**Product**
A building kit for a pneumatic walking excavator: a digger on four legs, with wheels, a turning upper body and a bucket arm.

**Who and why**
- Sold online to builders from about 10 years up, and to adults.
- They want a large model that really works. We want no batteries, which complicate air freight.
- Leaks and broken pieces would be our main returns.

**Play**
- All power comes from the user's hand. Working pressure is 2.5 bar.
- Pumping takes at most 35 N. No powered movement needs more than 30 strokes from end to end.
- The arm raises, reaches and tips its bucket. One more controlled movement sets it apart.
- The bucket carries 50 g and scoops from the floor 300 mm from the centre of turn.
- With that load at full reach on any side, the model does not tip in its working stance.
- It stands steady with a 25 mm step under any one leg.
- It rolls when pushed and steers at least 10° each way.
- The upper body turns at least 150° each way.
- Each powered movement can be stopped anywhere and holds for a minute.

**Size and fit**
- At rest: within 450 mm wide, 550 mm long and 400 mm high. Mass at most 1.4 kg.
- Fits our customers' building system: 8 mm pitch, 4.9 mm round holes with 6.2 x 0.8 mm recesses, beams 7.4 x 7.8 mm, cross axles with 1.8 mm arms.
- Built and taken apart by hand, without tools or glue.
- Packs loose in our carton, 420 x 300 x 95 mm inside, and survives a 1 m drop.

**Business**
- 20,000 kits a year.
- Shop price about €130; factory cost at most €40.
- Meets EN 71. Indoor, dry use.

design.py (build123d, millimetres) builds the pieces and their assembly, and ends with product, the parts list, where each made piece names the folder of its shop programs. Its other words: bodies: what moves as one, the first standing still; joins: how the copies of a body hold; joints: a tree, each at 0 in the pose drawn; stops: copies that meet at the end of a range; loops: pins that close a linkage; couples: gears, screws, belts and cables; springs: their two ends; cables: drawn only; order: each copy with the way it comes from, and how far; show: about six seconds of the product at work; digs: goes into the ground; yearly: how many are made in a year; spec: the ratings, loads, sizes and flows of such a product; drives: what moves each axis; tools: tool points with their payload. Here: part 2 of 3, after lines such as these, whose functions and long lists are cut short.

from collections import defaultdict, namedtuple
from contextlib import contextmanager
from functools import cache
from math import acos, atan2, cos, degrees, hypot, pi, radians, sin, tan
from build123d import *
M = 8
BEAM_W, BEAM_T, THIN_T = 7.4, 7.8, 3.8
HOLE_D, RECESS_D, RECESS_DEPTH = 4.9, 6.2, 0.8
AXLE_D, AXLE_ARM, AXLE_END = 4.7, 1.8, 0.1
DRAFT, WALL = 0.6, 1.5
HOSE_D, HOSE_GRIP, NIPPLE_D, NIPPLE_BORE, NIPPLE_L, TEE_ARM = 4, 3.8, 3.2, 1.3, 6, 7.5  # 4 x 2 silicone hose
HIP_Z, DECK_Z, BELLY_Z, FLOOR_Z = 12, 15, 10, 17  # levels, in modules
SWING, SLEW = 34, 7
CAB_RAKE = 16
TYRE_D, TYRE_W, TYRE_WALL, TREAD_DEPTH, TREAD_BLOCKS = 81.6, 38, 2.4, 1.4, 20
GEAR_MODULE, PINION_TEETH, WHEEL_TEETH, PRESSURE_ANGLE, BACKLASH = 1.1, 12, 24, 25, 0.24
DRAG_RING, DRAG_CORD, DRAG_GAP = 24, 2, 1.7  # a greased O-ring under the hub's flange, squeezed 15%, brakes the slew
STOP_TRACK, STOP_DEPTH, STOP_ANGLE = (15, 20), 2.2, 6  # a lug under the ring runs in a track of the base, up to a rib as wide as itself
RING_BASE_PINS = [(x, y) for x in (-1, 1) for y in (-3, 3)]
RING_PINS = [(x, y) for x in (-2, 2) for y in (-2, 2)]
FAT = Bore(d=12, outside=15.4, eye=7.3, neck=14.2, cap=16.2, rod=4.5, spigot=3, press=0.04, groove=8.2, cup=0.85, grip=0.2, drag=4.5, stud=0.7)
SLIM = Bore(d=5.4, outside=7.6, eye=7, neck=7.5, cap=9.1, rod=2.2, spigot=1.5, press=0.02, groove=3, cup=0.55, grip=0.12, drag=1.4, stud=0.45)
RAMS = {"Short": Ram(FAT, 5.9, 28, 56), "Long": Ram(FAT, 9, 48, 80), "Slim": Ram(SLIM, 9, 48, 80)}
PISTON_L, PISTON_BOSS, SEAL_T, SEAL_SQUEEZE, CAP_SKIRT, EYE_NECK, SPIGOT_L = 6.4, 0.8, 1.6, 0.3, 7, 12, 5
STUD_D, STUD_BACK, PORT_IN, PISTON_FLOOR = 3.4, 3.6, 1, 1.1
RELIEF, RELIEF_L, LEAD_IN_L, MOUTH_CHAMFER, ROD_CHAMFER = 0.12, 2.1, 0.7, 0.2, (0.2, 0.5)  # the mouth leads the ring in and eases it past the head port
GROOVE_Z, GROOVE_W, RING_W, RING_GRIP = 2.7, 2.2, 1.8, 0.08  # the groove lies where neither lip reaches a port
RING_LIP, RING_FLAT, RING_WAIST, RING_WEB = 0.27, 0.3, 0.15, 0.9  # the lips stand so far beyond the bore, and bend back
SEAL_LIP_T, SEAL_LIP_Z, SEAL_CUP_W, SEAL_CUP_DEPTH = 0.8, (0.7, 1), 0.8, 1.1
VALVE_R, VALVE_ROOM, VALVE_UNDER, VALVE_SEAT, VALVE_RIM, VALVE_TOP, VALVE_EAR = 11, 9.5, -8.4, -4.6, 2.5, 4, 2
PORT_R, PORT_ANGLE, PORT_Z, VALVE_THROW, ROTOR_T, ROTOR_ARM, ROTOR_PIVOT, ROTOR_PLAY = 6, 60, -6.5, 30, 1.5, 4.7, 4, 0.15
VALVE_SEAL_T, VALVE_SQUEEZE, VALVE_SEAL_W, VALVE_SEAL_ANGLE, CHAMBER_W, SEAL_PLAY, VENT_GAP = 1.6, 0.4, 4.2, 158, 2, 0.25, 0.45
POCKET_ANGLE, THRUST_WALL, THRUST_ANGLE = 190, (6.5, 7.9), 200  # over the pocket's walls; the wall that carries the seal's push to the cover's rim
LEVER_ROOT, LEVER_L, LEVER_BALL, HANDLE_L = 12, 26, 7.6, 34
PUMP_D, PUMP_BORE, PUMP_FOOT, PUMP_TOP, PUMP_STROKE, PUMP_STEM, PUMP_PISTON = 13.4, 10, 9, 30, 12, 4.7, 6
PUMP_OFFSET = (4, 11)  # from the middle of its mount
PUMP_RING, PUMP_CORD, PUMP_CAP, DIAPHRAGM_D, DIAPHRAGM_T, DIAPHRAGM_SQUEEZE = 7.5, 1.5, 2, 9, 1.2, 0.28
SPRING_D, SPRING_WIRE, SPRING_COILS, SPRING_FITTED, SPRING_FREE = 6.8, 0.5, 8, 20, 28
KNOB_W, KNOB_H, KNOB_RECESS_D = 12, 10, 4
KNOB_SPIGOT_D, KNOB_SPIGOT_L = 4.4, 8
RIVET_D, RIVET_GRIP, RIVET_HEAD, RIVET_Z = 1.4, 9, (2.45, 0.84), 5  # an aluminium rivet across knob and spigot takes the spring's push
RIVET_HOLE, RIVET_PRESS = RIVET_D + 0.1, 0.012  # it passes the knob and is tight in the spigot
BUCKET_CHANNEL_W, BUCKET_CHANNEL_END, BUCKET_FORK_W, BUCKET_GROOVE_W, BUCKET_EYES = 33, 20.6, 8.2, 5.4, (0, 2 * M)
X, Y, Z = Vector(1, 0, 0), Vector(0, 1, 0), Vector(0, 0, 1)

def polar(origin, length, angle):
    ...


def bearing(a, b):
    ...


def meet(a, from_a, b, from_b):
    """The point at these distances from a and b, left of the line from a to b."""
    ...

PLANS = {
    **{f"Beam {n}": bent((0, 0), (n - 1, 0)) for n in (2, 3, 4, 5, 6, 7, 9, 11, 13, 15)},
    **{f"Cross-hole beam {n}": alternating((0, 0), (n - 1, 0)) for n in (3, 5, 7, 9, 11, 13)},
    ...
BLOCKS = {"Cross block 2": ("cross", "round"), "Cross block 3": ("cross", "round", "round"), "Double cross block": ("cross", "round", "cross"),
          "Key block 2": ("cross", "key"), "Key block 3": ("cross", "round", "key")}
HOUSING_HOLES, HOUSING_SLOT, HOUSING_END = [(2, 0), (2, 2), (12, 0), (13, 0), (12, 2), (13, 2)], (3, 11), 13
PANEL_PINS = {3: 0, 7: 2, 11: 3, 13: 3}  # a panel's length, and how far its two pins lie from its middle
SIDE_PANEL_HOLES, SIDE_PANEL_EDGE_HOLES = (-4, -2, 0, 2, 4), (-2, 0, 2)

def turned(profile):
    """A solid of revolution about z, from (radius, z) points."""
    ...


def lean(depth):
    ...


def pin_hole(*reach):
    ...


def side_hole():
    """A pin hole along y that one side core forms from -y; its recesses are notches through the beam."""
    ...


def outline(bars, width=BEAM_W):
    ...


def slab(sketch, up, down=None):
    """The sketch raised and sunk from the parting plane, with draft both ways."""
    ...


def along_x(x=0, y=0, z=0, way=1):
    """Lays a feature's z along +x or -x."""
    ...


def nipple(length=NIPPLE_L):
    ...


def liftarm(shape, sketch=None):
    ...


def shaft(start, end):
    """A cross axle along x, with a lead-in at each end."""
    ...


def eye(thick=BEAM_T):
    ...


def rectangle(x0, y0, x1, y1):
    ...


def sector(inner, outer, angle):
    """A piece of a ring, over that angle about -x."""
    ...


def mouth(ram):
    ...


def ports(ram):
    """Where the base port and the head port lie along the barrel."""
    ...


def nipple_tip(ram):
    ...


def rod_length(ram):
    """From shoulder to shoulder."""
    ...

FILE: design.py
def stud_outline(bore, play=0):
    """The studs and their windows are round on the fat cylinders and square on the slim ones."""
    with BuildSketch() as sketch:
        Circle(STUD_D / 2 + play) if bore is FAT else Rectangle(STUD_D + 2 * play, STUD_D + 2 * play)
    return sketch.sketch


def barrel(ram):
    """The bore comes finished off a polished core, and is parallel for the ring."""
    bore, end = ram.bore, mouth(ram)
    start, r, relief = ram.floor - 1.6, bore.d / 2, bore.d / 2 + RELIEF
    with BuildPart() as part:
        add(slab(outline([((0, 0), ((start + 1 - BEAM_W / 2) / M, 0))], min(BEAM_W, bore.outside - 0.3)), bore.eye / 2))
        with Locations(along_x()):
            add(turned([(0, start - 0.4), (bore.outside / 2 - 0.5, start), (bore.outside / 2, start + 0.5), (bore.outside / 2, end - CAP_SKIRT - 0.1), (bore.neck / 2, end - CAP_SKIRT - 0.1), (bore.neck / 2, end), (0, end)]))
        with Locations(*[Location((x, 0, 0), (-90, 0, 0)) for x in ports(ram)]):
            add(nipple(nipple_tip(ram)))
        with BuildPart():  # the two ramped studs that the cap snaps over
            with BuildSketch(Pos(end - STUD_BACK, 0, 0)):
                add(stud_outline(bore))
            extrude(amount=bore.neck / 2 + 1, both=True)
            with BuildSketch(Plane.XZ):
                Polygon(*[(end - STUD_BACK + x, way * (bore.neck / 2 + rise)) for way in (1, -1) for x, rise in ((-2, bore.stud), (0, bore.stud), (2, -0.2))[::way]], align=None)
            extrude(amount=STUD_D, both=True, mode=Mode.INTERSECT)
        with Locations(along_x()):
            add(turned([(0, ram.floor), (r, ram.floor), (r, end - RELIEF_L - LEAD_IN_L), (relief, end - RELIEF_L), (relief, end - 2 * MOUTH_CHAMFER),
                        (relief + MOUTH_CHAMFER, end), (0, end)]), mode=Mode.SUBTRACT)
        for way in (1, -1) if ram.floor > M else ():  # the stalk is cored out
            with BuildSketch(Plane.XY.offset(way * M / 2)):
                add(rectangle(RECESS_D / 2 + 1.1, -1.9, start - 0.5, 1.9))
            extrude(amount=-way * (M - WALL) / 2, taper=DRAFT, mode=Mode.SUBTRACT)
        with Locations(*[Location((x, 0, 0), (-90, 0, 0)) for x in ports(ram)]):
            Cylinder(NIPPLE_BORE / 2, nipple_tip(ram), align=(Align.CENTER, Align.CENTER, Align.MIN), mode=Mode.SUBTRACT)
        add(pin_hole(), mode=Mode.SUBTRACT)
    return part.part


@cache
def make_short_barrel():
    return barrel(RAMS["Short"])


@cache
def make_long_barrel():
    return barrel(RAMS["Long"])


@cache
def make_slim_barrel():
    return barrel(RAMS["Slim"])


def cap(bore):
    """x = 0 at the barrel's mouth. Two windows snap over the barrel's studs; a slot passes the head nipple."""
    with BuildPart() as part:
        with BuildSketch(Plane.YZ.offset(-CAP_SKIRT)):
            Circle(bore.cap / 2) if bore is FAT else RectangleRounded(bore.cap, bore.cap, 2)
        extrude(amount=CAP_SKIRT + SEAL_T + WALL, taper=0.5)
        with Locations(along_x()):
            add(turned([(0, -CAP_SKIRT), (bore.neck / 2 + 0.08, -CAP_SKIRT), (bore.neck / 2, SEAL_T), (bore.rod / 2 + 0.1, SEAL_T), (bore.rod / 2 + 0.1, M), (0, M)]), mode=Mode.SUBTRACT)
        with BuildSketch(Plane.XZ):
            with Locations((-CAP_SKIRT - PORT_IN - 0.9, 0)):
                SlotCenterToCenter(2 * CAP_SKIRT, NIPPLE_D + 0.5)
        extrude(amount=-bore.cap, mode=Mode.SUBTRACT)
        with BuildSketch(Pos(-STUD_BACK, 0, 0)):
            add(stud_outline(bore, 0.05))
        extrude(amount=bore.cap, both=True, mode=Mode.SUBTRACT)
    return part.part


@cache
def make_cylinder_cap():
    return cap(FAT)


@cache
def make_slim_cap():
    return cap(SLIM)


def rod_seal(bore):
    """About z. The cap squeezes its rim on the barrel's mouth; a thin lip lies on the rod, and the air in the cup behind it presses it on"""
    lip, rim, thick = (bore.rod - bore.grip) / 2, bore.neck / 2 - 0.05, SEAL_T + SEAL_SQUEEZE
    back = lip + SEAL_LIP_T
    cup = [(back + 0.1, 0), (back + 0.1, SEAL_CUP_DEPTH), (back + SEAL_CUP_W - 0.1, SEAL_CUP_DEPTH), (back + SEAL_CUP_W, 0)]
    return turned([(lip + 0.25, 0), *cup, (rim, 0), (rim, thick), (lip + 0.3, thick), (lip, SEAL_LIP_Z[1]), (lip, SEAL_LIP_Z[0])])


@cache
def make_rod_seal():
    return rod_seal(FAT)


@cache
def make_slim_rod_seal():
    return rod_seal(SLIM)


def piston(bore):
    """About z, from its base face. The rod's seat is blind, so that no air passes along the knurl"""
    land, boss = bore.d / 2 - 0.1, min(bore.rod, bore.d / 2 - 0.6)
    crown, skirt = ([(boss, face), (boss, face - way * PISTON_BOSS), (land, face - way * PISTON_BOSS), (land, GROOVE_Z + way * GROOVE_W / 2), (bore.groove / 2, GROOVE_Z + way * GROOVE_W / 2)]
                    for face, way in ((PISTON_L, 1), (0, -1)))
    seat = [(0, 0), (0, PISTON_FLOOR), (bore.spigot / 2, PISTON_FLOOR), (bore.spigot / 2, PISTON_L)]
    return turned([*seat, *crown, *skirt[::-1]])


@cache
def make_piston():
    return piston(FAT)


@cache
def make_slim_piston():
    return piston(SLIM)


def piston_ring(bore):
    """About z. Two cups back to back, of 60 Shore A: their thin lips lie lightly on the bore, and the air presses on the one that faces it"""
    root, r, face, back = bore.groove / 2, bore.d / 2, RING_W / 2, bore.d / 2 - bore.cup
    cup = [(back - 0.25, face), (back - 0.15, RING_WEB / 2), (back, RING_WEB / 2), (back + 0.55, face)]
    half = [(root - RING_GRIP, face), *cup, (r + RING_LIP, face), (r + RING_LIP, face - RING_FLAT)]
    return turned([*half, (r - RING_WAIST, 0), *[(radius, -z) for radius, z in half[::-1]]])


@cache
def make_piston_ring():
    return piston_ring(FAT)


@cache
def make_slim_piston_ring():
    return piston_ring(SLIM)


def rod_profile(ram):
    """About z, from the piston's shoulder; both spigots are pressed in, and a chamfer leads the rod seal on."""
    r, small, length = ram.bore.rod / 2, (ram.bore.spigot + ram.bore.press) / 2, rod_length(ram)
    end = [(0, SPIGOT_L), (small - 0.2, SPIGOT_L), (small, SPIGOT_L - 0.4), (small, 0), (r - ROD_CHAMFER[0], 0), (r, -ROD_CHAMFER[1])]
    return [*[(a, -z) for a, z in end], *[(a, length + z) for a, z in end[::-1]]]


@cache
def make_short_rod():
    return turned(rod_profile(RAMS["Short"]))


@cache
def make_long_rod():
    return turned(rod_profile(RAMS["Long"]))


@cache
def make_slim_rod():
    return turned(rod_profile(RAMS["Slim"]))


def rod_eye(bore):
    with BuildPart() as part:
        add(eye(BEAM_T if bore is FAT else bore.eye))
        with Locations(along_x(way=-1)):
            add(turned([(0, 0), (3.3, 0), (3.3, 5), (bore.rod / 2 + 1, 6.5), (bore.rod / 2 + 1, EYE_NECK), (0, EYE_NECK)]))
        with Locations(along_x(-EYE_NECK)):
            Cylinder(bore.spigot / 2, SPIGOT_L + (2.5 if bore is FAT else 0.5), align=(Align.CENTER, Align.CENTER, Align.MIN), mode=Mode.SUBTRACT)
        add(pin_hole(), mode=Mode.SUBTRACT)
    return part.part


@cache
def make_rod_eye():
    return rod_eye(FAT)


@cache
def make_slim_rod_eye():
    return rod_eye(SLIM)


# ---------------------------------------------------------------- lever valve: the rotor turns about z, the lever points along +x
VALVE_PORTS = {name: polar((0, 0), PORT_R, 180 + turn) for name, turn in (("a", -PORT_ANGLE), ("in", 0), ("b", PORT_ANGLE))}


def valve_plan():
    with BuildSketch() as sketch:
        Circle(VALVE_R)
        add(rectangle(-VALVE_R, -VALVE_R + 2, 0, VALVE_R - 2))
    return sketch.sketch


def lever_window():
    """What the rotor's arm sweeps; its two edges are the lever's stops."""
    root = ROTOR_ARM / 2 / sin(radians(VALVE_THROW))
    with BuildSketch() as sketch:
        Polygon((-root, 0), polar((-root, 0), 3 * VALVE_R, -VALVE_THROW), polar((-root, 0), 3 * VALVE_R, VALVE_THROW), align=None)
    return sketch.sketch


@cache
def make_valve_housing():
    ears = [(0, way * VALVE_EAR * M) for way in (1, -1)]
    with BuildPart() as part:
        add(slab(valve_plan(), VALVE_RIM, -VALVE_UNDER))
        add(slab(rectangle(-WALL, -VALVE_EAR * M, WALL, VALVE_EAR * M), VALVE_RIM - 0.2))
        with Locations(*ears):
            add(slab(rectangle(-BEAM_W / 2, -BEAM_W / 2 - 0.4, BEAM_W / 2, BEAM_W / 2 + 0.4), BEAM_T / 2))
        with Locations(*[Location((*ear, 0), (0, 0, -90)) for ear in ears]):
            add(side_hole(), mode=Mode.SUBTRACT)
        with Locations(*[along_x(0.2 - VALVE_R, y, PORT_Z, -1) for _, y in VALVE_PORTS.values()]):
            add(nipple(NIPPLE_L + 0.2))
        add(turned([(0, VALVE_SEAT), (VALVE_ROOM, VALVE_SEAT), (VALVE_ROOM + lean(M), M / 2), (0, M / 2)]), mode=Mode.SUBTRACT)
        with BuildSketch(Plane.XY.offset(-ROTOR_ARM / 2 - 0.3)):
            add(lever_window())
        extrude(amount=M, mode=Mode.SUBTRACT)
        for x, y in VALVE_PORTS.values():
            with Locations((x, y, PORT_Z - NIPPLE_BORE / 2 - 0.1)):
                Cylinder(NIPPLE_BORE / 2 + 0.15, 3, align=(Align.CENTER, Align.CENTER, Align.MIN), mode=Mode.SUBTRACT)
            with Locations(along_x(x, y, PORT_Z, -1)):
                Cylinder(NIPPLE_BORE / 2, 2 * VALVE_R, align=(Align.CENTER, Align.CENTER, Align.MIN), mode=Mode.SUBTRACT)
    return part.part


def seal_plan(grown=0):
    with BuildSketch() as sketch:
        add(sector(PORT_R - VALVE_SEAL_W / 2, PORT_R + VALVE_SEAL_W / 2, VALVE_SEAL_ANGLE))
        fillet(sketch.vertices(), 0.5)
        if grown:
            offset(amount=grown)
    return sketch.sketch


@cache
def make_valve_seal():
    """Its chamber joins the inlet to one outlet while its far end uncovers the other; in the middle both are shut. Greased, of 50 Shore A, and squeezed 20%."""
    with BuildPart() as part:
        with BuildSketch():
            add(seal_plan())
            with BuildLine():
                chamber = CenterArc((0, 0), PORT_R, 180 - VALVE_THROW, 2 * VALVE_THROW, mode=Mode.PRIVATE)
            SlotArc(chamber, CHAMBER_W, mode=Mode.SUBTRACT)
        extrude(amount=VALVE_SEAL_T + VALVE_SQUEEZE)
    return part.part


@cache
def make_valve_rotor():
    """The pocket's walls back the seal all round and turn it; the uncovered port vents through the gap under them."""
    r, under, top = VALVE_ROOM - ROTOR_PLAY, VALVE_SEAT + VALVE_SEAL_T, VALVE_RIM - 0.02
    with BuildPart() as part:
        add(turned([(0, under), (r, under), (r, under + ROTOR_T), (3.3, under + ROTOR_T), (3.2, top - 0.1),
                    (ROTOR_PIVOT / 2, top - 0.1), (ROTOR_PIVOT / 2, BEAM_T / 2), (0.9, BEAM_T / 2), (1, under + ROTOR_T), (0, under + ROTOR_T)]))
        add(shaft(2, LEVER_ROOT + M - AXLE_END))
        with BuildSketch(Plane.XY.offset(under + ROTOR_T)):
            add(rectangle(2, -ROTOR_ARM / 2, VALVE_ROOM - 0.1, ROTOR_ARM / 2))
        extrude(amount=-under - ROTOR_T)
        with BuildSketch(Plane.XY.offset(under + ROTOR_T)):
            add(sector(*THRUST_WALL, THRUST_ANGLE))
        extrude(amount=top - under - ROTOR_T, taper=DRAFT)
        with BuildSketch(Plane.XY.offset(under)):
            add(sector(2 * PORT_R - r, r, POCKET_ANGLE))
            add(seal_plan(SEAL_PLAY), mode=Mode.SUBTRACT)
        extrude(amount=VENT_GAP - VALVE_SEAL_T)
    return part.part


@cache
def make_valve_cover():
    """z = 0 on the housing's rim, where it is welded; a spigot locates it."""
    with BuildPart() as part:
        extrude(valve_plan(), amount=VALVE_TOP - VALVE_RIM)
        with BuildSketch():
            Circle(VALVE_ROOM)
            Circle(VALVE_ROOM - 1.2, mode=Mode.SUBTRACT)
            add(lever_window(), mode=Mode.SUBTRACT)
        extrude(amount=-1)
        Cylinder(ROTOR_PIVOT / 2 + 0.1, M, mode=Mode.SUBTRACT)
    return part.part


@cache
def make_tee():
    with BuildPart() as part:
        with Locations(*[Rot(0, 0, angle) * along_x() for angle in (0, 90, 180)]):
            add(turned([(0, 0), (2.1, 0), (2.1, 3), (NIPPLE_D / 2, 3), (NIPPLE_D / 2, TEE_ARM - 0.3), (NIPPLE_D / 2 - 0.2, TEE_ARM), (0, TEE_ARM)]))
        with Locations(along_x()):
            Cylinder(NIPPLE_BORE / 2 + 0.05, 3 * M, mode=Mode.SUBTRACT)
        with Locations(Rot(-90, 0, 0)):
            Cylinder(NIPPLE_BORE / 2, 2 * M, align=(Align.CENTER, Align.CENTER, Align.MIN), mode=Mode.SUBTRACT)
    return part.part


# ---------------------------------------------------------------- hand pump, about z
PUMP_FLOOR = PUMP_TOP - PUMP_PISTON - PUMP_STROKE
PUMP_KNOB = PUMP_TOP + PUMP_CAP + SPRING_FITTED


@cache
def make_pump_foot():
    """A mount of five holes, a rib that carries the hand's push on to both frames, the outlet chamber with its nipple below, and a post that holds the diaphragm up."""
    r, room, (x, y) = PUMP_D / 2, PUMP_BORE / 2, PUMP_OFFSET
    with BuildPart() as part:
        with Locations((-x - 2 * M, -y, 0)):
            add(liftarm("Beam 5"))
        add(slab(rectangle(-r + 2, BEAM_W / 2 - 0.3 - y, r - 2, 0), WALL))
        add(slab(rectangle(-x - 2 * M - 2, M - y - 2, 2 * M - x + 2, M - y + 1), BEAM_T / 2, M - BEAM_W / 2 - 0.1))
        add(turned([(0, -BEAM_T / 2), (r - lean(4), -BEAM_T / 2), (r, 0), (r - lean(PUMP_FOOT), PUMP_FOOT), (0, PUMP_FOOT)]))
        add(turned([(1.6, -2), (room - lean(11), -2), (room, PUMP_FOOT), (1.4, PUMP_FOOT)]), mode=Mode.SUBTRACT)
        with Locations(Location((0, -3.2, -BEAM_T / 2), (180, 0, 0))):
            add(nipple())
        with Locations((0, -3.2, -5)):
            Cylinder(NIPPLE_BORE / 2, 12, mode=Mode.SUBTRACT)
    return part.part


@cache
def make_diaphragm():
    with BuildPart() as part:
        Cylinder(DIAPHRAGM_D / 2, DIAPHRAGM_T, align=(Align.CENTER, Align.CENTER, Align.MIN))
    return part.part


@cache
def make_pump_barrel():
    """Its floor has two ports over the diaphragm, and a skirt that locates it on the foot."""
    r, room, seat = PUMP_D / 2, PUMP_BORE / 2, PUMP_FOOT + DIAPHRAGM_T - DIAPHRAGM_SQUEEZE
    with BuildPart() as part:
        add(turned([(0, seat), (room - 0.3, seat), (room - 0.3, PUMP_FOOT), (r, PUMP_FOOT), (r - lean(PUMP_TOP - PUMP_FOOT), PUMP_TOP), (room + 0.14, PUMP_TOP), (room - 0.04, PUMP_FLOOR), (0, PUMP_FLOOR)]))
        add(turned([(r - 0.5, PUMP_FOOT + 1.5), (r - 0.5, PUMP_FOOT), (r, PUMP_FOOT), (r + 0.03, PUMP_FOOT - 1.5), (r + 1.06, PUMP_FOOT - 1.5), (r + 1, PUMP_FOOT + 1.5)]))
        with Locations((2.8, 0, PUMP_FLOOR), (-2.8, 0, PUMP_FLOOR)):
            Cylinder(0.7, M, mode=Mode.SUBTRACT)
    return part.part


@cache
def make_pump_cap():
    """z = 0 on the barrel's rim; the stem's play lets the air in."""
    r, hole = PUMP_D / 2 - lean(PUMP_TOP - PUMP_FOOT), PUMP_STEM / 2 + 0.12
    return turned([(hole, 0), (r, 0), (r + 0.03, -2), (r + 1.05, -2), (r + 1, PUMP_CAP), (hole, PUMP_CAP)])


@cache
def make_pump_plunger():
    """z = 0 under the piston. Going down, the ring seals on the upper land; going up, air passes the notched lower one."""
    land, root, top = PUMP_BORE / 2 - 0.1, PUMP_RING / 2 - 0.3, PUMP_KNOB - PUMP_TOP + PUMP_PISTON
    with BuildPart() as part:
        add(turned([(0, 0), (land, 0), (land, 1.2), (root, 1.2), (root, 3.4), (land, 3.4), (land, PUMP_PISTON - 1), (3, PUMP_PISTON - 1), (3, PUMP_PISTON), (0, PUMP_PISTON)]))
        with Locations((0, 0, 0.6)):
            with PolarLocations(land, 2):
                Box(2 * (land - root), 2, 1.2, mode=Mode.SUBTRACT)
        with Locations(along_x(way=-1)):
            add(shaft(PUMP_PISTON - 1, top + 1))
        add(turned([(0, top), (KNOB_SPIGOT_D / 2, top), (KNOB_SPIGOT_D / 2, top + KNOB_SPIGOT_L - 0.4), (KNOB_SPIGOT_D / 2 - 0.4, top + KNOB_SPIGOT_L), (0, top + KNOB_SPIGOT_L)]))
        with Locations(along_x(z=top + RIVET_Z)):
            Cylinder((RIVET_D - RIVET_PRESS) / 2, M, mode=Mode.SUBTRACT)
        with Locations((0, 0, 1.8)):
            Cone(2, 1.9, 3.6, mode=Mode.SUBTRACT)
    return part.part


def o_ring(bore, cord):
    with BuildPart() as part:
        Torus((bore + cord) / 2, cord / 2)
    return part.part


@cache
def make_pump_ring():
    return o_ring(PUMP_RING, PUMP_CORD)


@cache
def make_pump_spring():
    return turned([(SPRING_D / 2 - SPRING_WIRE, 0), (SPRING_D / 2, 0), (SPRING_D / 2, SPRING_FITTED), (SPRING_D / 2 - SPRING_WIRE, SPRING_FITTED)])


@cache
def make_pump_knob():
    """z = 0 at its underside, where the spring bears."""
    with BuildPart() as part:
        with BuildSketch():
            RectangleRounded(KNOB_W, KNOB_W, 2)
        extrude(amount=KNOB_H, taper=DRAFT)
        fillet(part.edges().group_by(Axis.Z)[-1], 0.8)
        with BuildSketch():
            with GridLocations(KNOB_W - 5, KNOB_W - 5, 2, 2):
                Circle(1.3)
        extrude(amount=KNOB_H - 2, taper=DRAFT, mode=Mode.SUBTRACT)
        add(turned([(0, 0), (AXLE_D / 2 + 0.2, 0), (AXLE_D / 2 + 0.05, 1), (KNOB_SPIGOT_D / 2 + 0.1, 1.5), (KNOB_SPIGOT_D / 2 + 0.03, KNOB_SPIGOT_L), (0, KNOB_SPIGOT_L)]), mode=Mode.SUBTRACT)
        with Locations(along_x(z=RIVET_Z)):
            Cylinder(RIVET_HOLE / 2, KNOB_W, mode=Mode.SUBTRACT)
        with Locations(*[along_x(way * RIVET_GRIP / 2, 0, RIVET_Z, way) for way in (1, -1)]):
            Cylinder(KNOB_RECESS_D / 2, M, align=(Align.CENTER, Align.CENTER, Align.MIN), mode=Mode.SUBTRACT)
    return part.part


@cache
def make_knob_rivet():
    """As set; z = 0 under one head."""
    r, rise = RIVET_HEAD[0] / 2, RIVET_HEAD[1]
    with BuildPart() as part:
        with BuildSketch(Plane.XZ):
            with BuildLine():
                TangentArc((0, rise), (r, 0), tangent=(1, 0))
                Polyline((r, 0), (RIVET_D / 2, 0), (RIVET_D / 2, -RIVET_GRIP), (r, -RIVET_GRIP))
                TangentArc((0, -RIVET_GRIP - rise), (r, -RIVET_GRIP), tangent=(1, 0))
                Line((0, -RIVET_GRIP - rise), (0, rise))
            make_face()
        revolve(axis=Axis.Z)
    return part.part


# ---------------------------------------------------------------- the building instructions: what goes where, and in what order
def holes_of(shape):
    """(point in modules, axis, kind) for each hole of an element."""
    if shape in PLANS:
        plan = PLANS[shape]
        return [*[(p, Z, "round") for p in plan.rounds], *[(p, Z, "cross") for p in plan.crosses], *[(p, Vector(*way), "round") for p, way in plan.sides]]
    if shape in BLOCKS:
        return [((k, 0), Z if kind == "cross" else Y, kind.replace("key", "cross")) for k, kind in enumerate(BLOCKS[shape])]
    if shape.startswith(("Curved panel", "Trim rail")):
        far = PANEL_PINS[int(shape.split()[-1])]
        return [((x, 0), Z, "round" if "panel" in shape else "cross") for x in sorted({-far, far})]
    down = Vector(*polar((0, 0), 1, 180 + CAB_RAKE))
    return {
        **dict.fromkeys(("Bush", "Half bush", "Mitre gear", "Bevel pinion", "Bevel wheel"), [((0, 0), Z, "cross")]),
        **dict.fromkeys(("Joiner 2", "Rim"), [((0, 0, z), Z, "cross") for z in (-0.5, 0.5)]),
        "Beacon": [((0, 0, 0.5), Z, "cross")],
        "Joiner 3": [((0, 0, z), Z, "cross") for z in (-1, 1)],
        "Pin connector": [((0, 0), Z, "round"), ((1, 0), X, "cross")],
        "Axle connector": [((0, 0), Z, "cross"), ((1, 0), X, "cross")],
        "Straight connector": [((0, 0), Z, "cross"), ((1, 0), X, "cross"), ((-1, 0), X, "cross")],
        "Elbow connector": [((0, 0), Z, "cross"), ((1, 0), X, "cross"), (down, down, "cross")],
        "Stick housing": [(p, Z, "round") for p in HOUSING_HOLES],
        "Side panel": [*[((x, 0), Z, "round") for x in SIDE_PANEL_HOLES], *[((x, 1), Y, "round") for x in SIDE_PANEL_EDGE_HOLES]],
        "Right fairing": [((0, y), Z, "round") for y in (0, 1)],
        "Left fairing": [((0, y), Z, "round") for y in (0, -1)],
        "Bucket": [((BUCKET_EYES[1] / M, 0, -0.75), Z, "cross")],
        "Turntable base": [(p, Z, "round") for p in RING_BASE_PINS],
        "Turntable ring": [(p, Z, "round") for p in RING_PINS],
        "Valve housing": [((0, y), X, "round") for y in (-VALVE_EAR, VALVE_EAR)],
        "Pump foot": [((x - PUMP_OFFSET[0] / M, -PUMP_OFFSET[1] / M), Z, "round") for x in (-2, 2)],
    }.get(shape, [])


class Frame(namedtuple("Frame", "origin x y z", defaults=(Vector(), X, Y, Z))):
    """A lattice in space, counted in modules. It may be left-handed: that builds the mirrored side."""

    def way(self, v):
        a, b, c = Vector(v)
        return self.x * a + self.y * b + self.z * c

    def point(self, p):
        return self.origin + self.way(p) * M

    def moved(self, p):
        return self._replace(origin=self.point(p))

    def laid(self, x, y, z):
        return Frame(self.origin, self.way(x), self.way(y), self.way(z))

    def turned(self, axis, angle):
        return self.laid(*[v.rotate(Axis((0, 0, 0), axis), angle) for v in (X, Y, Z)])


Copy = namedtuple("Copy", "name body frame holes")
Hole = namedtuple("Hole", "point axis key kind")
Step = namedtuple("Step", "copies side travel pins tint group inner")
places, shapes, bodies = defaultdict(list), {}, defaultdict(list, chassis=[])
joins, joints, loops, couples, drives, stops, springs = [], [], [], [], [], [], []
pages, shafts, nipples = [[]], [], {}
now = dict(frame=Frame(), body="chassis", side=Z)


def work(frame=None, body=None):
    """From here on, points are counted in this frame and pieces belong to this body."""
    now.update(frame=frame or now["frame"], body=body or now["body"])


def come(side):
    """From here on, pieces are pushed on from this side."""
    now["side"] = now["frame"].way(side)


def spot(point):
    return tuple(round(v + 0.137) for v in point)


def new_copy(shape, colour, frame, body):
    piece = f"{shape} {colour}".strip()
    shapes[piece] = shape, colour
    places[piece].append(Plane(frame.origin, frame.x, frame.z).location)
    bodies[body].append(name := f"{piece}-{len(places[piece])}")
    holes = [Hole(frame.point(p), frame.way(axis), frame.x if axis == Z else frame.z, kind) for p, axis, kind in holes_of(shape)]
    return Copy(name, body, frame, holes)


def put(shape, colour, at, x=None, y=None, z=None, pins=None, tint="black", travel=1.25):
    """One element, with two of its axes given. It is pinned where its holes meet free ones, or only at the points in pins."""
    frame = now["frame"]
    x, y, z = (None if v is None else frame.way(v) for v in (x, y, z))
    x, z = y.cross(z) if x is None else x, x.cross(y) if z is None else z
    copy = new_copy(shape, colour, Frame(frame.point(at), x, z.cross(x), z), now["body"])
    pages[-1].append(Step([copy], now["side"], travel * M, pins and [spot(frame.point(p)) for p in pins], tint, None, None))
    return copy


@contextmanager
def aside(name, side, pins=None, tint="black", travel=1.25):
    """A sub-assembly that is built by itself and then pushed on from that side."""
    before = dict(now, side=now["frame"].way(side))
    pages.append([])
    yield
    inner = pages.pop()
    now.update(before)
    pages[-1].append(Step([c for step in inner for c in step.copies], now["side"], travel * M, pins and [spot(now["frame"].point(p)) for p in pins], tint, name, inner))


def span(a, b):
    run = Vector(b) - Vector(a)
    return round(run.length) + 1, run.normalized(), (Vector(a) + Vector(b)) / 2


def square_to(axis):
    return Y if abs(axis.X) > 0.9 else X


def beam(colour, a, b, holes, kind="Beam", **more):
    count, along, _ = span(a, b)
    return put(f"{kind} {count}", colour, a, x=along, z=holes, **more)


def cross_beam(colour, a, b, end_holes, **more):
    return beam(colour, a, b, end_holes, "Cross-hole beam", **more)


def axle(colour, a, b, kind="Axle"):
    """From the cell a to the cell b; a stop axle has its head at a."""
    count, along, middle = span(a, b)
    shafts.append((copy := put(f"{kind} {count}", colour, middle, x=along, z=square_to(along), travel=count), count, "cross", "press"))
    return copy


def long_pin(colour, at, collar_side, travel=2.25):
    shafts.append((put("Long pin", colour, at, x=-collar_side, z=square_to(collar_side), travel=travel), 3, "round", "snap"))


def ring(shape, colour, at, axis, **more):
    """A bush, joiner or other round element about that axis."""
    return put(shape, colour, at, x=square_to(axis), z=axis, **more)


def fairing(colour, at, tip, out, wide):
    frame = now["frame"]
    put("Right fairing" if frame.way(out).cross(frame.way(tip)).dot(frame.way(wide)) > 0 else "Left fairing", colour, at, x=tip, z=out)


def joint(name, on, moves, at, axis, travel=None, kind="hinge", **more):
    """The axis is that of the turn as the frame sees it, so that both sides count alike."""
    frame = now["frame"]
    hand = frame.x.cross(frame.y).dot(frame.z) if kind == "hinge" else 1
    joints.append({"name": name, "type": kind, "on": on, "moves": moves, "at": list(frame.point(at)), "axis": list(frame.way(axis) * hand), **({"range": list(travel)} if travel else {}), **more})


def loop(between, at, axis):
    loops.append({"between": between, "at": list(now["frame"].point(at)), "axis": list(now["frame"].way(axis))})


def nipple_at(name, frame, tip, way, body):
    nipples[name] = body, frame.point(Vector(tip) / M), frame.way(way)


# ---------------------------------------------------------------- the air units, closed and tested at the factory
AIR_BAR, PUMP_RATE, PUMP_FILLING = 2.5, 3, 0.9  # the pump's working pressure, a hand's strokes a second, and the share of a stroke that is delivered
AIR_FLOW = PUMP_FILLING * PUMP_RATE * PUMP_STROKE * pi * PUMP_BORE**2 / 4 / (1 + AIR_BAR)  # mm3 a second at that pressure


def cylinder(name, size, base, eye_point, eye_axis, nipple_side, moved, back=None, out=None, side=None, **more):
    """A cylinder from a base on the present body to an eye (a point in space) on the body moved. Its rod is the drive of the joint name.
    back and out are its travel from the pose, where the links meet before the piston ends its stroke."""
    ram, frame, on = RAMS[size], now["frame"], now["body"]
    slim, start = "Slim " * (ram.bore is SLIM), frame.point(base)
    length, x, z = (eye_point - start).length, (eye_point - start).normalized(), frame.way(eye_axis)
    z *= 1 if z.cross(x).dot(frame.way(nipple_side)) > 0 else -1
    own, shoulder, tube, rod_body = Frame(start, x, z.cross(x), z), length - EYE_NECK - rod_length(ram), f"{name} barrel", f"{name} rod"

    def at(distance):
        return distance / M, 0, 0

    with aside(f"{name} cylinder", side or [own.y.dot(v) for v in frame[1:]], travel=3):
        work(own, tube)
        shell = put(f"{size} barrel", "", at(0), x=X, z=Z)
        with aside(f"{name} piston", X, travel=mouth(ram) / M):
            work(body=rod_body)
            bar = ring(f"{size} rod", "", at(shoulder), X)
            come(-X)
            head = ring((slim + "piston").capitalize(), "", at(shoulder - PISTON_L), X)
            ring((slim + "piston ring").capitalize(), "", at(shoulder - PISTON_L + GROOVE_Z), X)
        ring((slim + "rod seal").capitalize(), "", at(mouth(ram) - SEAL_SQUEEZE / 2), X, travel=(length - mouth(ram)) / M)
        lid = put("Slim cap" if slim else "Cylinder cap", "", at(mouth(ram)), x=X, z=Z, travel=(length - mouth(ram)) / M + 1)
        work(body=rod_body)
        end = put((slim + "rod eye").capitalize(), "", at(length), x=X, z=Z)
        joint(tube, on, tube, at(0), Z)
        joint(rod_body, tube, rod_body, at(0), X, (back or ram.closed - length, out or ram.closed + ram.stroke - length), "slide", **more)
        loop([rod_body, moved], at(length), Z)
    joins.extend([[head.name, bar.name, "press"], [end.name, bar.name, "press"], [lid.name, shell.name, "snap"]])
    for port, distance in zip(("base", "head"), ports(ram)):
        nipple_at(f"{name} {port}", own, (distance, nipple_tip(ram), 0), Y, tube)
    area, sharing = pi * ram.bore.d**2 / 4, 2 if name.startswith("front") and name.endswith("lift") else 1
    push, pull = (AIR_BAR / 10 * face - ram.bore.drag for face in (area, area - pi * ram.bore.rod**2 / 4))
    drives.append({"joint": rod_body, "by": [shell.name, head.name], "rated": round(pull, 1), "peak": round(push, 1), "speed": round(AIR_FLOW / area / sharing, 1)})


def valve(name, at, lever, cover, handle="Ball lever", colour=""):
    """It is pinned on by its two ears, from the side that its lever points to."""
    on = now["body"]
    with aside(f"{name} valve", lever, travel=3):
        housing = put("Valve housing", "", at, x=lever, z=cover)
        work(housing.frame, f"{name} lever")
        come(Z)
        with aside(f"{name} rotor", Z):
            rotor = put("Valve rotor", "", (0, 0, 0), x=X, z=Z)
            come(-Z)
            seal = put("Valve seal", "", (0, 0, (VALVE_SEAT - VALVE_SQUEEZE) / M), x=X, z=Z)
        work(body=on)
        lid = put("Valve cover", "", (0, 0, VALVE_RIM / M), x=X, z=Z)
        work(body=f"{name} lever")
        come(X)
        grip = put(handle, colour, (LEVER_ROOT / M, 0, 0), x=X, z=Z)
        joint(f"{name} lever", on, f"{name} lever", (0, 0, 0), Z, (-VALVE_THROW, VALVE_THROW), holds_by=[seal.name, housing.name])
    joins.extend([[lid.name, housing.name, "weld"], [grip.name, rotor.name, "press"]])
    stops.extend({"joint": f"{name} lever", "at": end, "between": [rotor.name, housing.name]} for end in (-VALVE_THROW, VALVE_THROW))
    for port, (_, y) in VALVE_PORTS.items():
        nipple_at(f"{name} valve {port}", housing.frame, (-VALVE_R - NIPPLE_L, y, PORT_Z), -X, on)


def tee(name, at, run, branch, side):
    """It hangs in its three hoses; run is the way from its end a to its end b."""
    come(side)
    copy = put("Tee", "", at, x=run, y=branch, travel=3)
    for port, way in (("a", -X), ("b", X), ("branch", Y)):
        nipple_at(f"{name} tee {port}", copy.frame, way * TEE_ARM, way, now["body"])


def pump(at):
    def level(height):
        return 0, 0, height / M

    with aside("pump", Z):
        foot = put("Pump foot", "", Vector(at) + Vector(PUMP_OFFSET) / M, x=X, z=Z)
        work(foot.frame)
        come(Z)
        ring("Diaphragm", "", level(PUMP_FOOT - DIAPHRAGM_SQUEEZE), Z)
        tube = ring("Pump barrel", "", level(0), Z)
        with aside("plunger", Z):
            work(body="plunger")
            plunger = put("Pump plunger", "", level(PUMP_TOP - PUMP_PISTON), x=Y, z=Z)
            come(-Z)
            ring("Pump ring", "", level(PUMP_TOP - PUMP_PISTON + 3.4 - PUMP_CORD / 2), Z)
        lid = ring("Pump cap", "", level(PUMP_TOP), Z, travel=5)
        coil = ring("Pump spring", "", level(PUMP_TOP + PUMP_CAP), Z, travel=4)
        work(body="plunger")
        put("Pump knob", "", level(PUMP_KNOB), x=Y, z=Z)
        come(-Y)
        rivet = ring("Knob rivet", "", Vector(0, -RIVET_GRIP / 2, PUMP_KNOB + RIVET_Z) / M, -Y, travel=1.5)
        joint("pump", "upper body", "plunger", level(0), -Z, (0, PUMP_STROKE), "slide")
    joins.extend([[tube.name, foot.name, "weld"], [lid.name, tube.name, "weld"], [rivet.name, plunger.name, "press"]])
    stops.extend([{"joint": "pump", "at": 0, "between": [plunger.name, lid.name]}, {"joint": "pump", "at": PUMP_STROKE, "between": [plunger.name, tube.name]}])
    springs.append({"copy": coil.name, "from": ["upper body", list(foot.frame.point(level(PUMP_TOP + PUMP_CAP)))], "to": ["plunger", list(foot.frame.point(level(PUMP_KNOB)))]})
    nipple_at("pump", foot.frame, (0, -3.2, -BEAM_T / 2 - NIPPLE_L), -Z, "upper body")


# ---------------------------------------------------------------- chassis
HIP_X, HIP_Y, SPREAD_ARM, SPREAD_Z = 9, 5, (3, -4), 12.5
STEER_BASE, STEER_ARM = (3, 2), (0, -3)  # on the chassis and on the front left hip
FRONT_PIVOT, REAR_PIVOT, WHEEL_REACH, FOOT_PIVOT, TRACK = 3, 2, 11, (16, -1), 4.5
FRONT_RAM, REAR_RAM = ((4, 0, 14), (8, 0, 2)), ((3, 0, 15), (11, 0, 2))  # the base on the hip, the eye on the leg
REAR_RATIO = PINION_TEETH / WHEEL_TEETH
# each leg slopes just enough for its foot or wheel to stand on the floor
FRONT_DROP = 90 - degrees(acos((HIP_Z - 1 - BEAM_T / 2 / M) / hypot(*FOOT_PIVOT))) + bearing((0, 0), FOOT_PIVOT)
REAR_DROP = 90 - degrees(acos((HIP_Z - TYRE_D / 2 / M) / WHEEL_REACH))
FRONT_LIFT_RANGE, REAR_LIFT_RANGE, FOOT_RANGE = (-38, 18), (-40, 15), (-55.7, 41.7)
SWING_IN, SWING_OUT = -13.7, {"left": 57.5, "right": 81}  # of the front hips, from straight ahead: inward they meet the chassis, outward the cylinders end their strokes
SLEW_LIMIT = 180 - STOP_ANGLE
FRONT_RAM_OUT, REAR_RAM_OUT = 5.2, 5.6
SIDES = {"left": Frame(), "right": Frame(x=-X)}
HIPS = {**{f"front {hand}": side.moved((HIP_X, -HIP_Y, 0)).laid(-Y, X, Z).turned(Z, SWING) for hand, side in SIDES.items()},
        **{f"rear {hand}": side.moved((HIP_X, HIP_Y, 0)).laid(Y, X, Z).turned(Z, SWING * REAR_RATIO) for hand, side in SIDES.items()}}
gears = {}


def steering(angle):
    """The steering rod's travel from the pose, with the left legs so far out from straight ahead."""
    base = Frame().point((*STEER_BASE, 0))
    reach, posed = ((HIPS["front left"].turned(Z, turn - SWING).point((*STEER_ARM, 0)) - base).length for turn in (angle, SWING))
    return round(reach - posed, 1)

def chassis_side(hand):
    """Two flat frames on posts, with the shaft that carries the swing from hip to hip, and the valve of that side's rear leg."""
    work(SIDES[hand], "chassis")
    put("Frame 5x11", "dark grey", (5, -HIP_Y, BELLY_Z), x=Y, y=X)
    come(Z)
    put("Pin connector", "grey", (HIP_X, -3, HIP_Z), x=-Z, z=Y, tint="blue")
    for y in (-2, 2):  # each post carries a bearing of the shaft, close behind its gear
        come(-X)
        beam("dark grey", (8, y, BELLY_Z), (8, y, DECK_Z), X)
        come(X)
        cross_beam("grey", (HIP_X, y, HIP_Z - 1), (HIP_X, y, HIP_Z + 1), X)
    work(SIDES[hand].moved((HIP_X, 0, HIP_Z)).turned(Y, SWING), f"{hand} shaft")
    come(-Y)
    axle("grey", (0, -4, 0), (0, 4, 0))
    gears[f"front {hand} shaft"] = ring("Mitre gear", "", (0, 1 - HIP_Y, 0), -Y).name
    come(Y)
    ring("Half bush", "yellow", (0, 2.75, 0), Y, travel=2.25)
    gears[f"rear {hand} shaft"] = ring("Bevel pinion", "", (0, HIP_Y - 1.5, 0), Y, travel=1.75).name
    joint(f"{hand} shaft", "chassis", f"{hand} shaft", (0, 0, 0), Y)
    work(SIDES[hand], "chassis")
    come(X)
    put("Frame 5x11", "grey", (5, -HIP_Y, DECK_Z), x=Y, y=X, tint="blue")
    valve(f"rear {hand} lift", (HIP_X, 0, 14), X, Z)


def deck_rail(hand):
    work(SIDES[hand])
    with aside(f"{hand} deck rail", -Y, tint="grey"):
        axle("grey", (5, -6, DECK_Z), (7, -6, DECK_Z))
        come(X)
        ring("Bush", "grey", (6, -6, DECK_Z), X, travel=2.25)
        put("Pin connector", "grey", (8, -6, DECK_Z), x=-X, z=Y)
        come(-X)
        put("Pin connector", "grey", (4, -6, DECK_Z), x=X, z=Y)


def end_wall(name, way):
    """Two posts for the valves, between a belly beam and a tie; returns the tie."""
    y = way * HIP_Y
    with aside(f"{name} wall", -Z):
        cross_beam("dark grey", (-5, y, 9), (5, y, 9), Z)
        come(-Y * way)
        for x in (-2, 2):
            beam("black", (x, y - way, 9), (x, y - way, 14), Y)
        come(Y * way)
        return cross_beam("black", (-5, y, 14), (5, y, 14), Z)


def steering_cylinder():
    """It lies inside the chassis and pushes the front left hip"""
    x, y = STEER_BASE
    come(Z)
    beam("black", (x, y - 1, BELLY_Z), (x, HIP_Y, BELLY_Z), Z)
    come(-Z)
    beam("grey", (x, HIP_Y + 1, HIP_Z + 1), (x, y, HIP_Z + 1), Z, "Axle beam")
    come(-Y)
    ring("Bush", "black", (x, y, HIP_Z - 1), Z, travel=3)
    cylinder("front left swing", "Short", (x, y, HIP_Z), HIPS["front left"].point((*STEER_ARM, HIP_Z)), Z, -X, "front left hip",
             back=steering(SWING_IN), side=-Y, after={"front right swing rod": 0})
    come(-Z)
    axle("black", (x, y, BELLY_Z), (x, y, HIP_Z + 1))


def chassis():
    with aside("left side", Z):
        chassis_side("left")
    work(Frame(), "chassis")
    come(-Z)
    for y in (-1, 1):
        beam("dark grey", (-5, y, 9), (5, y, 9), Z)
    with aside("right side", Z):
        chassis_side("right")
    for x in (-5, 5):
        for y in (-3, 3):
            long_pin("blue", (x, y, DECK_Z), Z)
    come(-Z)
    for y in (-3, 3):
        beam("black", (-5, y, 14), (5, y, 14), Z)
    end_wall("rear", 1)
    steering_cylinder()
    front_tie = end_wall("front", -1)
    come(Z)
    cross_beam("grey", (-4, -HIP_Y, DECK_Z), (4, -HIP_Y, DECK_Z), Y)
    for side in SIDES.values():
        work(side)
        for y in (-3, -1, 1, 3):
            beam("grey", (5, y, 16), (HIP_X, y, 16), Z)
    work(Frame())
    valve("front lift", (0, -HIP_Y, 11), -Y, Z)
    valve("steering", (0, HIP_Y, 11), Y, Z, colour="black")
    valve("spread", (0, HIP_Y, 13), Y, Z)
    for hand in SIDES:
        deck_rail(hand)
    work(Frame())
    come(-Y)
    beam("grey", (-3, -6, DECK_Z), (3, -6, DECK_Z), Y, tint="grey")
    come(Y)
    beam("grey", (-6, 6, DECK_Z), (6, 6, DECK_Z), Y)
    with aside("turntable", Z):
        base = ring("Turntable base", "", (0, 0, DECK_Z), Z)
        come(Z)
        work(body="upper body")
        top = put("Turntable ring", "", (0, 0, 16), x=UPPER.x, z=Z)
        work(body="chassis")
        drag = ring("Drag ring", "", (0, 0, 16 + (WALL + DRAG_GAP / 2 - BEAM_T / 2) / M), Z)
        hub = ring("Turntable hub", "", (0, 0, 16 + (WALL + DRAG_GAP - BEAM_T / 2) / M), Z, travel=2)
    joins.append([hub.name, base.name, "weld"])
    slew_range = (-SLEW_LIMIT - SLEW, SLEW_LIMIT - SLEW)  # turned by hand; the stop spares the hose through its middle
    joint("slew", "chassis", "upper body", (0, 0, 16), Z, slew_range, holds_by=[drag.name, top.name])
    stops.extend({"joint": "slew", "at": end, "between": [top.name, base.name]} for end in slew_range)
    return front_tie


# ---------------------------------------------------------------- hips and legs: x along the leg, y outward, z up
def front_hip(steered):
    """Three blocks on the upright axle; a T-beam and a beam, each pinned to them, hold the leg's pivot plate between them."""
    put("Cross block 3", "black", (0, 0, 14), x=X, z=Z)
    come(Y)
    long_pin("blue", (1, 0, 14), Y)
    put("L-beam 2x4", "black", (1, 1, 14), x=X, y=-Z)
    come(-Y)
    if not steered:
        long_pin("blue", (1, 0, 13), Y)
    put("Cross block 3", "black", (0, 0, 13), x=X, z=Z, travel=2.25)
    put("L-beam 2x4", "black", (1, -1, 14), x=X, y=-Z)
    come(Y)
    long_pin("blue", (2, 0, 13), Y)
    beam("black", (2, 1, 10), (2, 1, 13), Y)
    come(-Y)
    long_pin("blue", (2, 0, 11), Y)
    put("Corner plate", "black", (2, 0, HIP_Z), x=-Z, y=X, travel=2.25)
    put("T-beam", "black", (2, -1, HIP_Z), x=Z, y=-X)
    come(Y)
    if steered:
        long_pin("blue", (1, -1, HIP_Z), Y)
    put("Cross block 2", "black", (0, 0, HIP_Z), x=X, z=Z)
    come(-Y)
    if steered:  # the steering arm
        long_pin("blue", (1, -2, 13), Y)
        beam("black", (1, -2, 11), (1, -2, 13), Y, travel=2.25)
        for z in (HIP_Z - 1, HIP_Z + 1):
            put("Cross block 2", "black", (*STEER_ARM, z), x=X, z=Z)
    long_pin("blue", (2, -2, HIP_Z), Y)
    beam("black", (2, -2, 10), (2, -2, 14), Y, travel=2.25)
    beam("black", (2, -3, 10), (2, -3, 14), Y, tint="red")
    put("Cross block 2", "black", (*SPREAD_ARM, 11), x=-X, z=Z, tint="red")
    return put("Cross block 2", "grey", (*SPREAD_ARM, 14), x=-X, z=Z, tint="red")


def rear_hip():
    put("Cross block 3", "grey", (0, 0, 14), x=X, z=Z)
    come(Y)
    for x in (1, 2):
        long_pin("blue", (x, 0, 14), Y)
    put("Corner plate", "grey", (2, 1, 15), x=-Z, y=X)
    beam("grey", (1, 1, HIP_Z), (1, 1, 14), Y)
    come(-Y)
    put("Cross block 3", "dark grey", (0, 0, 13), x=X, z=Z, tint="red")
    long_pin("blue", (1, 0, HIP_Z), Y)
    put("Key block 3", "grey", (0, 0, HIP_Z), x=X, z=Z, travel=2.25)
    beam("grey", (1, -1, HIP_Z), (1, -1, 14), Y)
    ring("Bush", "red", (2, 0, 15), Y)
    put("Corner plate", "grey", (2, -1, 15), x=-Z, y=X, pins=())
    axle("dark grey", (2, -1, 15), (2, 1, 15))


def front_leg():
    beam("grey", (3, 0, 0), (15, 0, 0), Y)
    come(Y)
    for x in (7, 9, 12, 14):
        long_pin("blue", (x, 0, 0), Y)
    cross_beam("grey", (0, 1, 0), (6, 1, 0), Y, tint="grey")
    put("Square beam", "grey", (7, 1, 0), x=X, y=Z, pins=())
    beam("grey", (10, 1, 0), (14, 1, 0), Y, pins=())
    come(-Y)
    for x in (10, 13):
        long_pin("grey", (x, -1, 0), Y)
    axle("red", (9, -2, 2), (9, 1, 2))
    ring("Bush", "red", (9, 0, 2), Y, travel=3.25)
    beam("grey", (2, -1, 0), (6, -1, 0), Y, tint="blue")
    put("Square beam", "grey", (7, -1, 0), x=X, y=Z, pins=(), travel=2.25)
    beam("grey", (10, -1, 0), (12, -1, 0), Y, travel=2.25)
    heel = beam("grey", (13, -1, -2), (13, -1, 2), Y, travel=2.25)
    toe = put("Corner plate", "grey", (FOOT_PIVOT[0], -1, 0), x=-X, y=-Z, tint="blue")
    come(Y)
    long_pin("black", (13, -1, -2), Y)
    beam("grey", (3, 0, -2), (13, 0, -2), Y)
    beam("grey", (3, 0, -1), (13, 0, -1), Y, tint="grey")
    for x in (4, 10):
        beam("grey", (x, 1, -2), (x, 1, -1), Y)
    come(-Y)
    for x in (5, 7, 9):
        long_pin("blue", (x, -1, -2), Y)
    beam("grey", (3, -1, -2), (11, -1, -2), Y, pins=(), travel=2.25)
    with aside(f"{now['body']} cheek", -Y, pins=[(2, -2, 0), (8, -2, 0), (3, -2, -2), (11, -2, -2)], tint="grey"):
        cross_beam("grey", (0, -2, 0), (10, -2, 0), Y)
        come(-Z)
        ring("Bush", "red", (3, -2, -1), Z, tint="blue")
        put("Side panel", "grey", (7, -2, -2), y=Z, z=-Y, pins=[(5, -2, -1), (7, -2, -1)])
        come(Z)
        ring("Bush", "red", (9, -2, 1), Z, tint="blue")
    beam("grey", (7, -2, 2), (9, -2, 2), Y, tint="blue")
    beam("grey", (7, -2, 1), (8, -2, 1), Y, tint="grey")
    beam("grey", (13, -2, -2), (13, -2, 0), Y)
    with aside(f"{now['body']} nose", -Y):
        put("Double cross block", "grey", (12, -2, 2), x=X, z=Z)
        come(-Z)
        axle("brown", (12, -2, -1), (12, -2, 2))
        ring("Bush", "grey", (12, -2, -1), Z)
        axle("red", (14, -2, 1), (14, -2, 2))
    return toe, heel


def rear_leg():
    def flank(y):
        with aside(f"{now['body']} flank {y + 2}", Y, pins=()):
            cross_beam("grey", (0, y, 0), (10, y, 0), Y)
            come(-Z)
            cross_beam("grey", (7, y, -1), (9, y, -1), Z)

    flank(-1)
    for x, z in ((2, 0), (6, 0), (8, 0), (10, 0), (8, -1)):
        long_pin("blue" if x < 8 else "grey", (x, 0, z), -Y)
    beam("black", (2, 0, 0), (6, 0, 0), Y, pins=(), travel=2.25)
    put("L-beam 3x5", "black", (WHEEL_REACH, 0, 0), x=-X, y=-Z, pins=(), travel=2.25)
    beam("black", (2, 0, -1), (10, 0, -1), Y, travel=2.25)
    flank(1)
    for x, z in ((6, -1), (10, -1), (11, -1), (11, -2)):
        long_pin("grey", (x, 0, z), Y)
    for y in (1, -1):
        fairing("grey", (6, y, -1), -X, Y * y, -Z)
        beam("grey", (10, y, -2), (10, y, -1), Y)
        beam("grey", (WHEEL_REACH, y, -2), (WHEEL_REACH, y, 2), Y, "Axle beam")
        if y > 0:
            come(-Y)
            for x in (6, 10):
                long_pin("grey", (x, 0, -2), Y)
            beam("black", (2, 0, -2), (10, 0, -2), Y, travel=2.25)
            come(Y)
            for x in (7, 9):
                long_pin("red", (x, 0, -2), Y)
            beam("grey", (7, y, -2), (9, y, -2), Y)
            come(-Y)
    beam("grey", (7, -1, -2), (9, -1, -2), Y)


def wheel(name, front):
    leg_body = now["body"]
    come(Y)
    if front:  # an outer bearing, close to the wheel
        beam("black", (WHEEL_REACH - 1, 2, 0), (WHEEL_REACH + 2, 2, 0), Y)
    else:
        beam("black", (WHEEL_REACH, 2, 0), (WHEEL_REACH, 2, 2), Y)
    work(body=f"{name} wheel")
    come(-Y)
    axle("black", (WHEEL_REACH, -1 - front, 0), (WHEEL_REACH, 5, 0), "Axle" if front else "Stop axle")
    if front:
        ring("Bush", "black", (WHEEL_REACH, -2, 0), Y)
    come(Y)
    ring("Bush", "black", (WHEEL_REACH, 3, 0), Y, travel=3)
    with aside(f"{name} wheel", Y, travel=3):
        rim = ring("Rim", "", (WHEEL_REACH, TRACK, 0), Y)
        tyre = ring("Tyre", "", (WHEEL_REACH, TRACK, 0), Y, travel=5)
    joins.append([tyre.name, rim.name, "snap"])  # the beads are stretched over the rim's band
    joint(f"{name} wheel", leg_body, f"{name} wheel", (WHEEL_REACH, 0, 0), Y)


def foot(name, level, buffers):
    """The claw swings level as it meets the ground."""
    leg_body, leg_frame = now["body"], now["frame"]
    work(level._replace(origin=leg_frame.point((FOOT_PIVOT[0], 0, FOOT_PIVOT[1]))), f"{name} foot")
    with aside(f"{name} foot", X):
        pad = put("Foot", "black", (0, -1, -1), x=X, y=Y)
        come(Y)
        put("T-beam", "grey", (0, 0, -1), x=X, y=Z)
    joint(f"{name} foot", leg_body, f"{name} foot", (0, 0, 0), Y, FOOT_RANGE, after={f"{name} lift rod": -2 * FRONT_RAM_OUT}, holds_by="load")
    stops.extend({"joint": f"{name} foot", "at": end, "between": [pad.name, buffer.name]} for end, buffer in zip(FOOT_RANGE, buffers))
    work(leg_frame, leg_body)
    come(Y)
    axle("grey", (FOOT_PIVOT[0], 0, FOOT_PIVOT[1]), (FOOT_PIVOT[0], -1, FOOT_PIVOT[1]), "Stop axle")


def limb(name, front_tie):
    """A hip with its leg and lift cylinder, hung between the chassis frames on an upright axle."""
    front, hip, hip_body, leg_body = "front" in name, HIPS[name], f"{name} hip", f"{name} leg"
    pivot, (base, top) = (FRONT_PIVOT if front else REAR_PIVOT, 0, HIP_Z), FRONT_RAM if front else REAR_RAM
    leg = hip.moved(pivot).turned(Y, FRONT_DROP if front else REAR_DROP)
    work(hip, hip_body)
    swing_range = [(end - SWING) * (1 if front else REAR_RATIO) for end in (SWING_IN, SWING_OUT[name.split()[1]])]
    joint(f"{name} swing", "chassis", hip_body, (0, 0, HIP_Z), Z, swing_range)
    joint(f"{name} lift", hip_body, leg_body, pivot, Y, FRONT_LIFT_RANGE if front else REAR_LIFT_RANGE)
    now["side"] = -Y if front else Y
    gears[name] = ring("Mitre gear" if front else "Bevel wheel", "", (0, 0, HIP_Z - 1), Z, travel=3).name
    with aside(f"{name} limb", X, travel=4):
        buffer = front_hip(name == "front left") if front else rear_hip()
        work(leg, leg_body)
        with aside(leg_body, X, travel=3):
            foot(name, hip, front_leg()) if front else rear_leg()
        work(hip, hip_body)
        if front:
            come(-Z)
            ring("Bush", "black", (pivot[0], -1, HIP_Z), Y)
            come(Y)
            axle("black", (pivot[0], -2, HIP_Z), (pivot[0], 1, HIP_Z))
        else:
            come(Y)
            axle("grey", (pivot[0], -1, HIP_Z), (pivot[0], 1, HIP_Z))
        cylinder(f"{name} lift", "Short" if front else "Long", base, leg.point(top), Y, Z, leg_body, out=FRONT_RAM_OUT if front else REAR_RAM_OUT)
        come(Y)
        axle("black" if front else "tan", Vector(base) - Y, Vector(base) + Y)
        work(leg, leg_body)
        axle("blue" if front else "red", Vector(top) - Y * (1 + front), Vector(top) + Y * (2 - front))
        wheel(name, front)
    come(Z)
    axle("black", (0, 0, BELLY_Z), (0, 0, DECK_Z))
    if front:
        stops.append({"joint": f"{name} swing", "at": swing_range[0], "between": [buffer.name, front_tie.name]})


def swing_cylinders():
    """The steering cylinder sets the left legs, and one that floats between the front hips sets the right legs against them.
    With that one shut the wheels are parallel and steer together; the gears only carry the rear legs along."""
    left, right = HIPS["front left"], HIPS["front right"]
    work(left, "front left hip")
    come(-Z)
    axle("black", (*STEER_ARM, HIP_Z - 1), (*STEER_ARM, HIP_Z + 1))
    cylinder("front right swing", "Long", (*SPREAD_ARM, SPREAD_Z), right.point((*SPREAD_ARM, SPREAD_Z)), Z, X, "front right hip", after={"front left swing rod": steering(0)})
    for hand in SIDES:
        work(HIPS[f"front {hand}"], f"front {hand} hip")
        come(X)
        for z in (SPREAD_Z - 0.75, SPREAD_Z + 0.75):
            ring("Half bush", "red", (*SPREAD_ARM, z), Z)
        come(Z)
        axle("black", (*SPREAD_ARM, 11), (*SPREAD_ARM, DECK_Z))
        put("Cross block 3", "grey", (*SPREAD_ARM, DECK_Z), x=Y, z=Z)
        couples.append({"follows": f"{hand} shaft", "drive": f"front {hand} swing", "ratio": 1, "between": [gears[f"front {hand} shaft"], gears[f"front {hand}"]]})
        couples.append({"follows": f"rear {hand} swing", "drive": f"{hand} shaft", "ratio": REAR_RATIO, "between": [gears[f"rear {hand}"], gears[f"rear {hand} shaft"]]})


def chassis_tees():
    work(Frame(), "chassis")
    tee("chassis", (0, 0, 13.3), X, Z, Z)
    tee("right", (-3.6, 0, 13.3), -X, -Y, -Z)
    tee("upper", (0, -0.4, 12.2), Y, -Z, -X)
    tee("lower", (0, -0.4, 10.2), Y, Z, -X)
    work(body="front right swing barrel")
    tee("front down", (2.8, -11.6, 12), X, Z, -Y)
    tee("front up", (1, -11, 14), X, Y, -Y)


# ---------------------------------------------------------------- upper body
UPPER = Frame().turned(Z, SLEW)
BOOM_FOOT, BOOM_RAM_BASE, CAB_FRONT, HOOD_FRONT, ROOF_Z, PUMP_AT = (0, -1, 21), (0, -5, FLOOR_Z), -7, -3, 26, (5, 6, 22)
GRILLE_TOP, GRILLE_STAY = (HOOD_FRONT + 1, 23), (HOOD_FRONT + 1, 19)  # y and z
GRILLE_FOOT = meet(GRILLE_STAY, 2, GRILLE_TOP, 3)
TEE_Z, ARM_VALVES = 18.2, {"boom": 0, "stick": 2, "telescope": 4, "bucket": 6}


def tower():
    """One half of the boom's tower, on the beam that is pinned to the turntable."""
    cross_beam("black", (2, -5, FLOOR_Z), (2, 7, FLOOR_Z), X)
    come(-X)
    for y in (-1, 1, 5):
        long_pin("blue", (2, y, FLOOR_Z), -X)
    put("Frame 5x7", "black", (1, -1, FLOOR_Z), x=Y, y=Z, pins=())
    put("L-beam 2x4", "black", (1, -2, FLOOR_Z), x=-Y, y=Z)
    come(X)


def flank(length, rail, middle):
    """Posts, two curved panels and the blue stripe between them."""
    ends = (middle - PANEL_PINS[length], middle + PANEL_PINS[length])
    come(X)
    for y in ends:
        long_pin("blue", (8, y, FLOOR_Z), -X)
        beam("grey", (8, y, FLOOR_Z), (8, y, 23), X, travel=2.25)
    come(Z)
    beam("yellow", (7, ends[0], 23), (7, ends[1], 23), X)
    come(X)
    for y in ends:
        long_pin("blue", (8, y, 23), X)
    for z, up in ((FLOOR_Z, -Z), (23, Z)):
        put(f"Curved panel {length}", "yellow", (9, middle, z), y=up, z=X, pins=())
    put(f"Trim rail {rail}", "blue", (9, middle, 20), y=Z, z=X, tint="blue")


def cab_front():
    """Two raked grey pillars, each with a beacon; a guard of five bars and a mirror hang in front of them."""
    raked = UPPER.moved((0, CAB_FRONT, 20)).turned(X, -CAB_RAKE)
    work(raked)
    axle("black", (3, -1, 7), (10, -1, 7))
    come(X)
    for x in range(3, 11):
        if x in (3, 9):
            put("Key block 2", "black", (x, -1, 7), x=Y, z=X, travel=11.25 - x)
        elif x == 10:
            put("Cross block 2", "black", (x, -1, 7), x=-Y, z=X)
        else:
            put("Axle connector", "black", (x, -1, 7), x=-Z, z=X, travel=11.25 - x)
    come(-Z)
    for x in range(4, 9):
        axle("dark grey", (x, -1, 1), (x, -1, 6))
        if x in (4, 8):
            put("Elbow connector", "black", (x, -1, 0), x=Z, y=-Y)
        else:
            put("Axle connector", "black", (x, -1, 0), x=Z, z=X)
    come(X)
    axle("black", (4, -1, 0), (8, -1, 0))
    come(-Z)
    hanger = ring("Joiner 2", "black", (10, -2, 5.5), Z, tint="blue")
    joins.append([put("Mirror", "", (10, -2, 4.5), x=Z, z=-Y).name, hanger.name, "press"])
    for x in (3, 9):
        come(Z)
        axle("black", (x, 0, 6), (x, 0, 8))
        ring("Beacon", "", (x, 0, 7.5), Z)
        come(-Z)
        ring("Joiner 2", "grey", (x, 0, 5.5), Z)
        ring("Joiner 3", "grey", (x, 0, 3), Z)
        put("Elbow connector", "grey", (x, 0, 0), x=Z, y=-Y)
    work(UPPER._replace(origin=raked.point((0, -1, 0))))
    with aside("guard sill", -Z):
        axle("black", (4, 0, -3), (8, 0, -3))
        come(X)
        put("Axle connector", "black", (4, 0, -3), x=Z, z=X, travel=5.25)
        for x in (5, 6, 7):
            ring("Bush", "black", (x, 0, -3), X, travel=9.25 - x)
        put("Axle connector", "black", (8, 0, -3), x=Z, z=X)


def left_deck():
    tower()
    put("Frame 5x7", "black", (3, -6, FLOOR_Z), x=Y, y=X)
    put("Frame 5x7", "grey", (3, 1, FLOOR_Z), x=Y, y=Z)
    beam("black", (8, CAB_FRONT, FLOOR_Z), (8, 1, FLOOR_Z), X)
    come(-X)
    put("Frame 5x7", "grey", (7, 1, FLOOR_Z), x=Y, y=Z)
    come(-Y)
    cross_beam("black", (3, CAB_FRONT, FLOOR_Z), (7, CAB_FRONT, FLOOR_Z), Z)
    come(X)
    for y in (-6, 0):
        long_pin("blue", (9, y, FLOOR_Z), -X)
    cross_beam("grey", (9, CAB_FRONT, FLOOR_Z), (9, 1, FLOOR_Z), Z, pins=(), travel=2.25)
    beam("grey", (10, CAB_FRONT, FLOOR_Z), (10, 1, FLOOR_Z), X, pins=())
    put("Corner plate", "black", (8, 1, 21), x=-Z, y=-Y, tint="blue")
    fairing("grey", (9, 0, 20), -Y, X, Z)
    pump(PUMP_AT)
    tee("pump", (2.6, 4, TEE_Z), -X, -Y, -X)
    flank(7, 7, 5)
    come(Z)
    for z in (18.5, 20.5, 22.5, 24.5):
        ring("Joiner 2", "grey", (9, 1, z), Z, tint="blue")
    ring("Joiner 3", "grey", (7, 2, 23), Z, tint="blue")
    with aside("roof rail", Z, tint="blue"):
        cross_beam("grey", (9, -4, ROOF_Z), (9, 2, ROOF_Z), X)
        come(-X)
        long_pin("blue", (8, 2, ROOF_Z), X)
        beam("grey", (8, -4, ROOF_Z), (8, 2, ROOF_Z), X, tint="blue", travel=2.25)
        put("Pin connector", "grey", (7, 2, ROOF_Z), x=-Z, z=X)
    for x in (3, 9):
        ring("Bush", "grey", (x, CAB_FRONT, 18), Z)
    with aside("cab front", Z):
        cab_front()
    come(-Z)
    for x in (3, 9):
        axle("grey", (x, CAB_FRONT, FLOOR_Z), (x, CAB_FRONT, 19), "Stop axle")
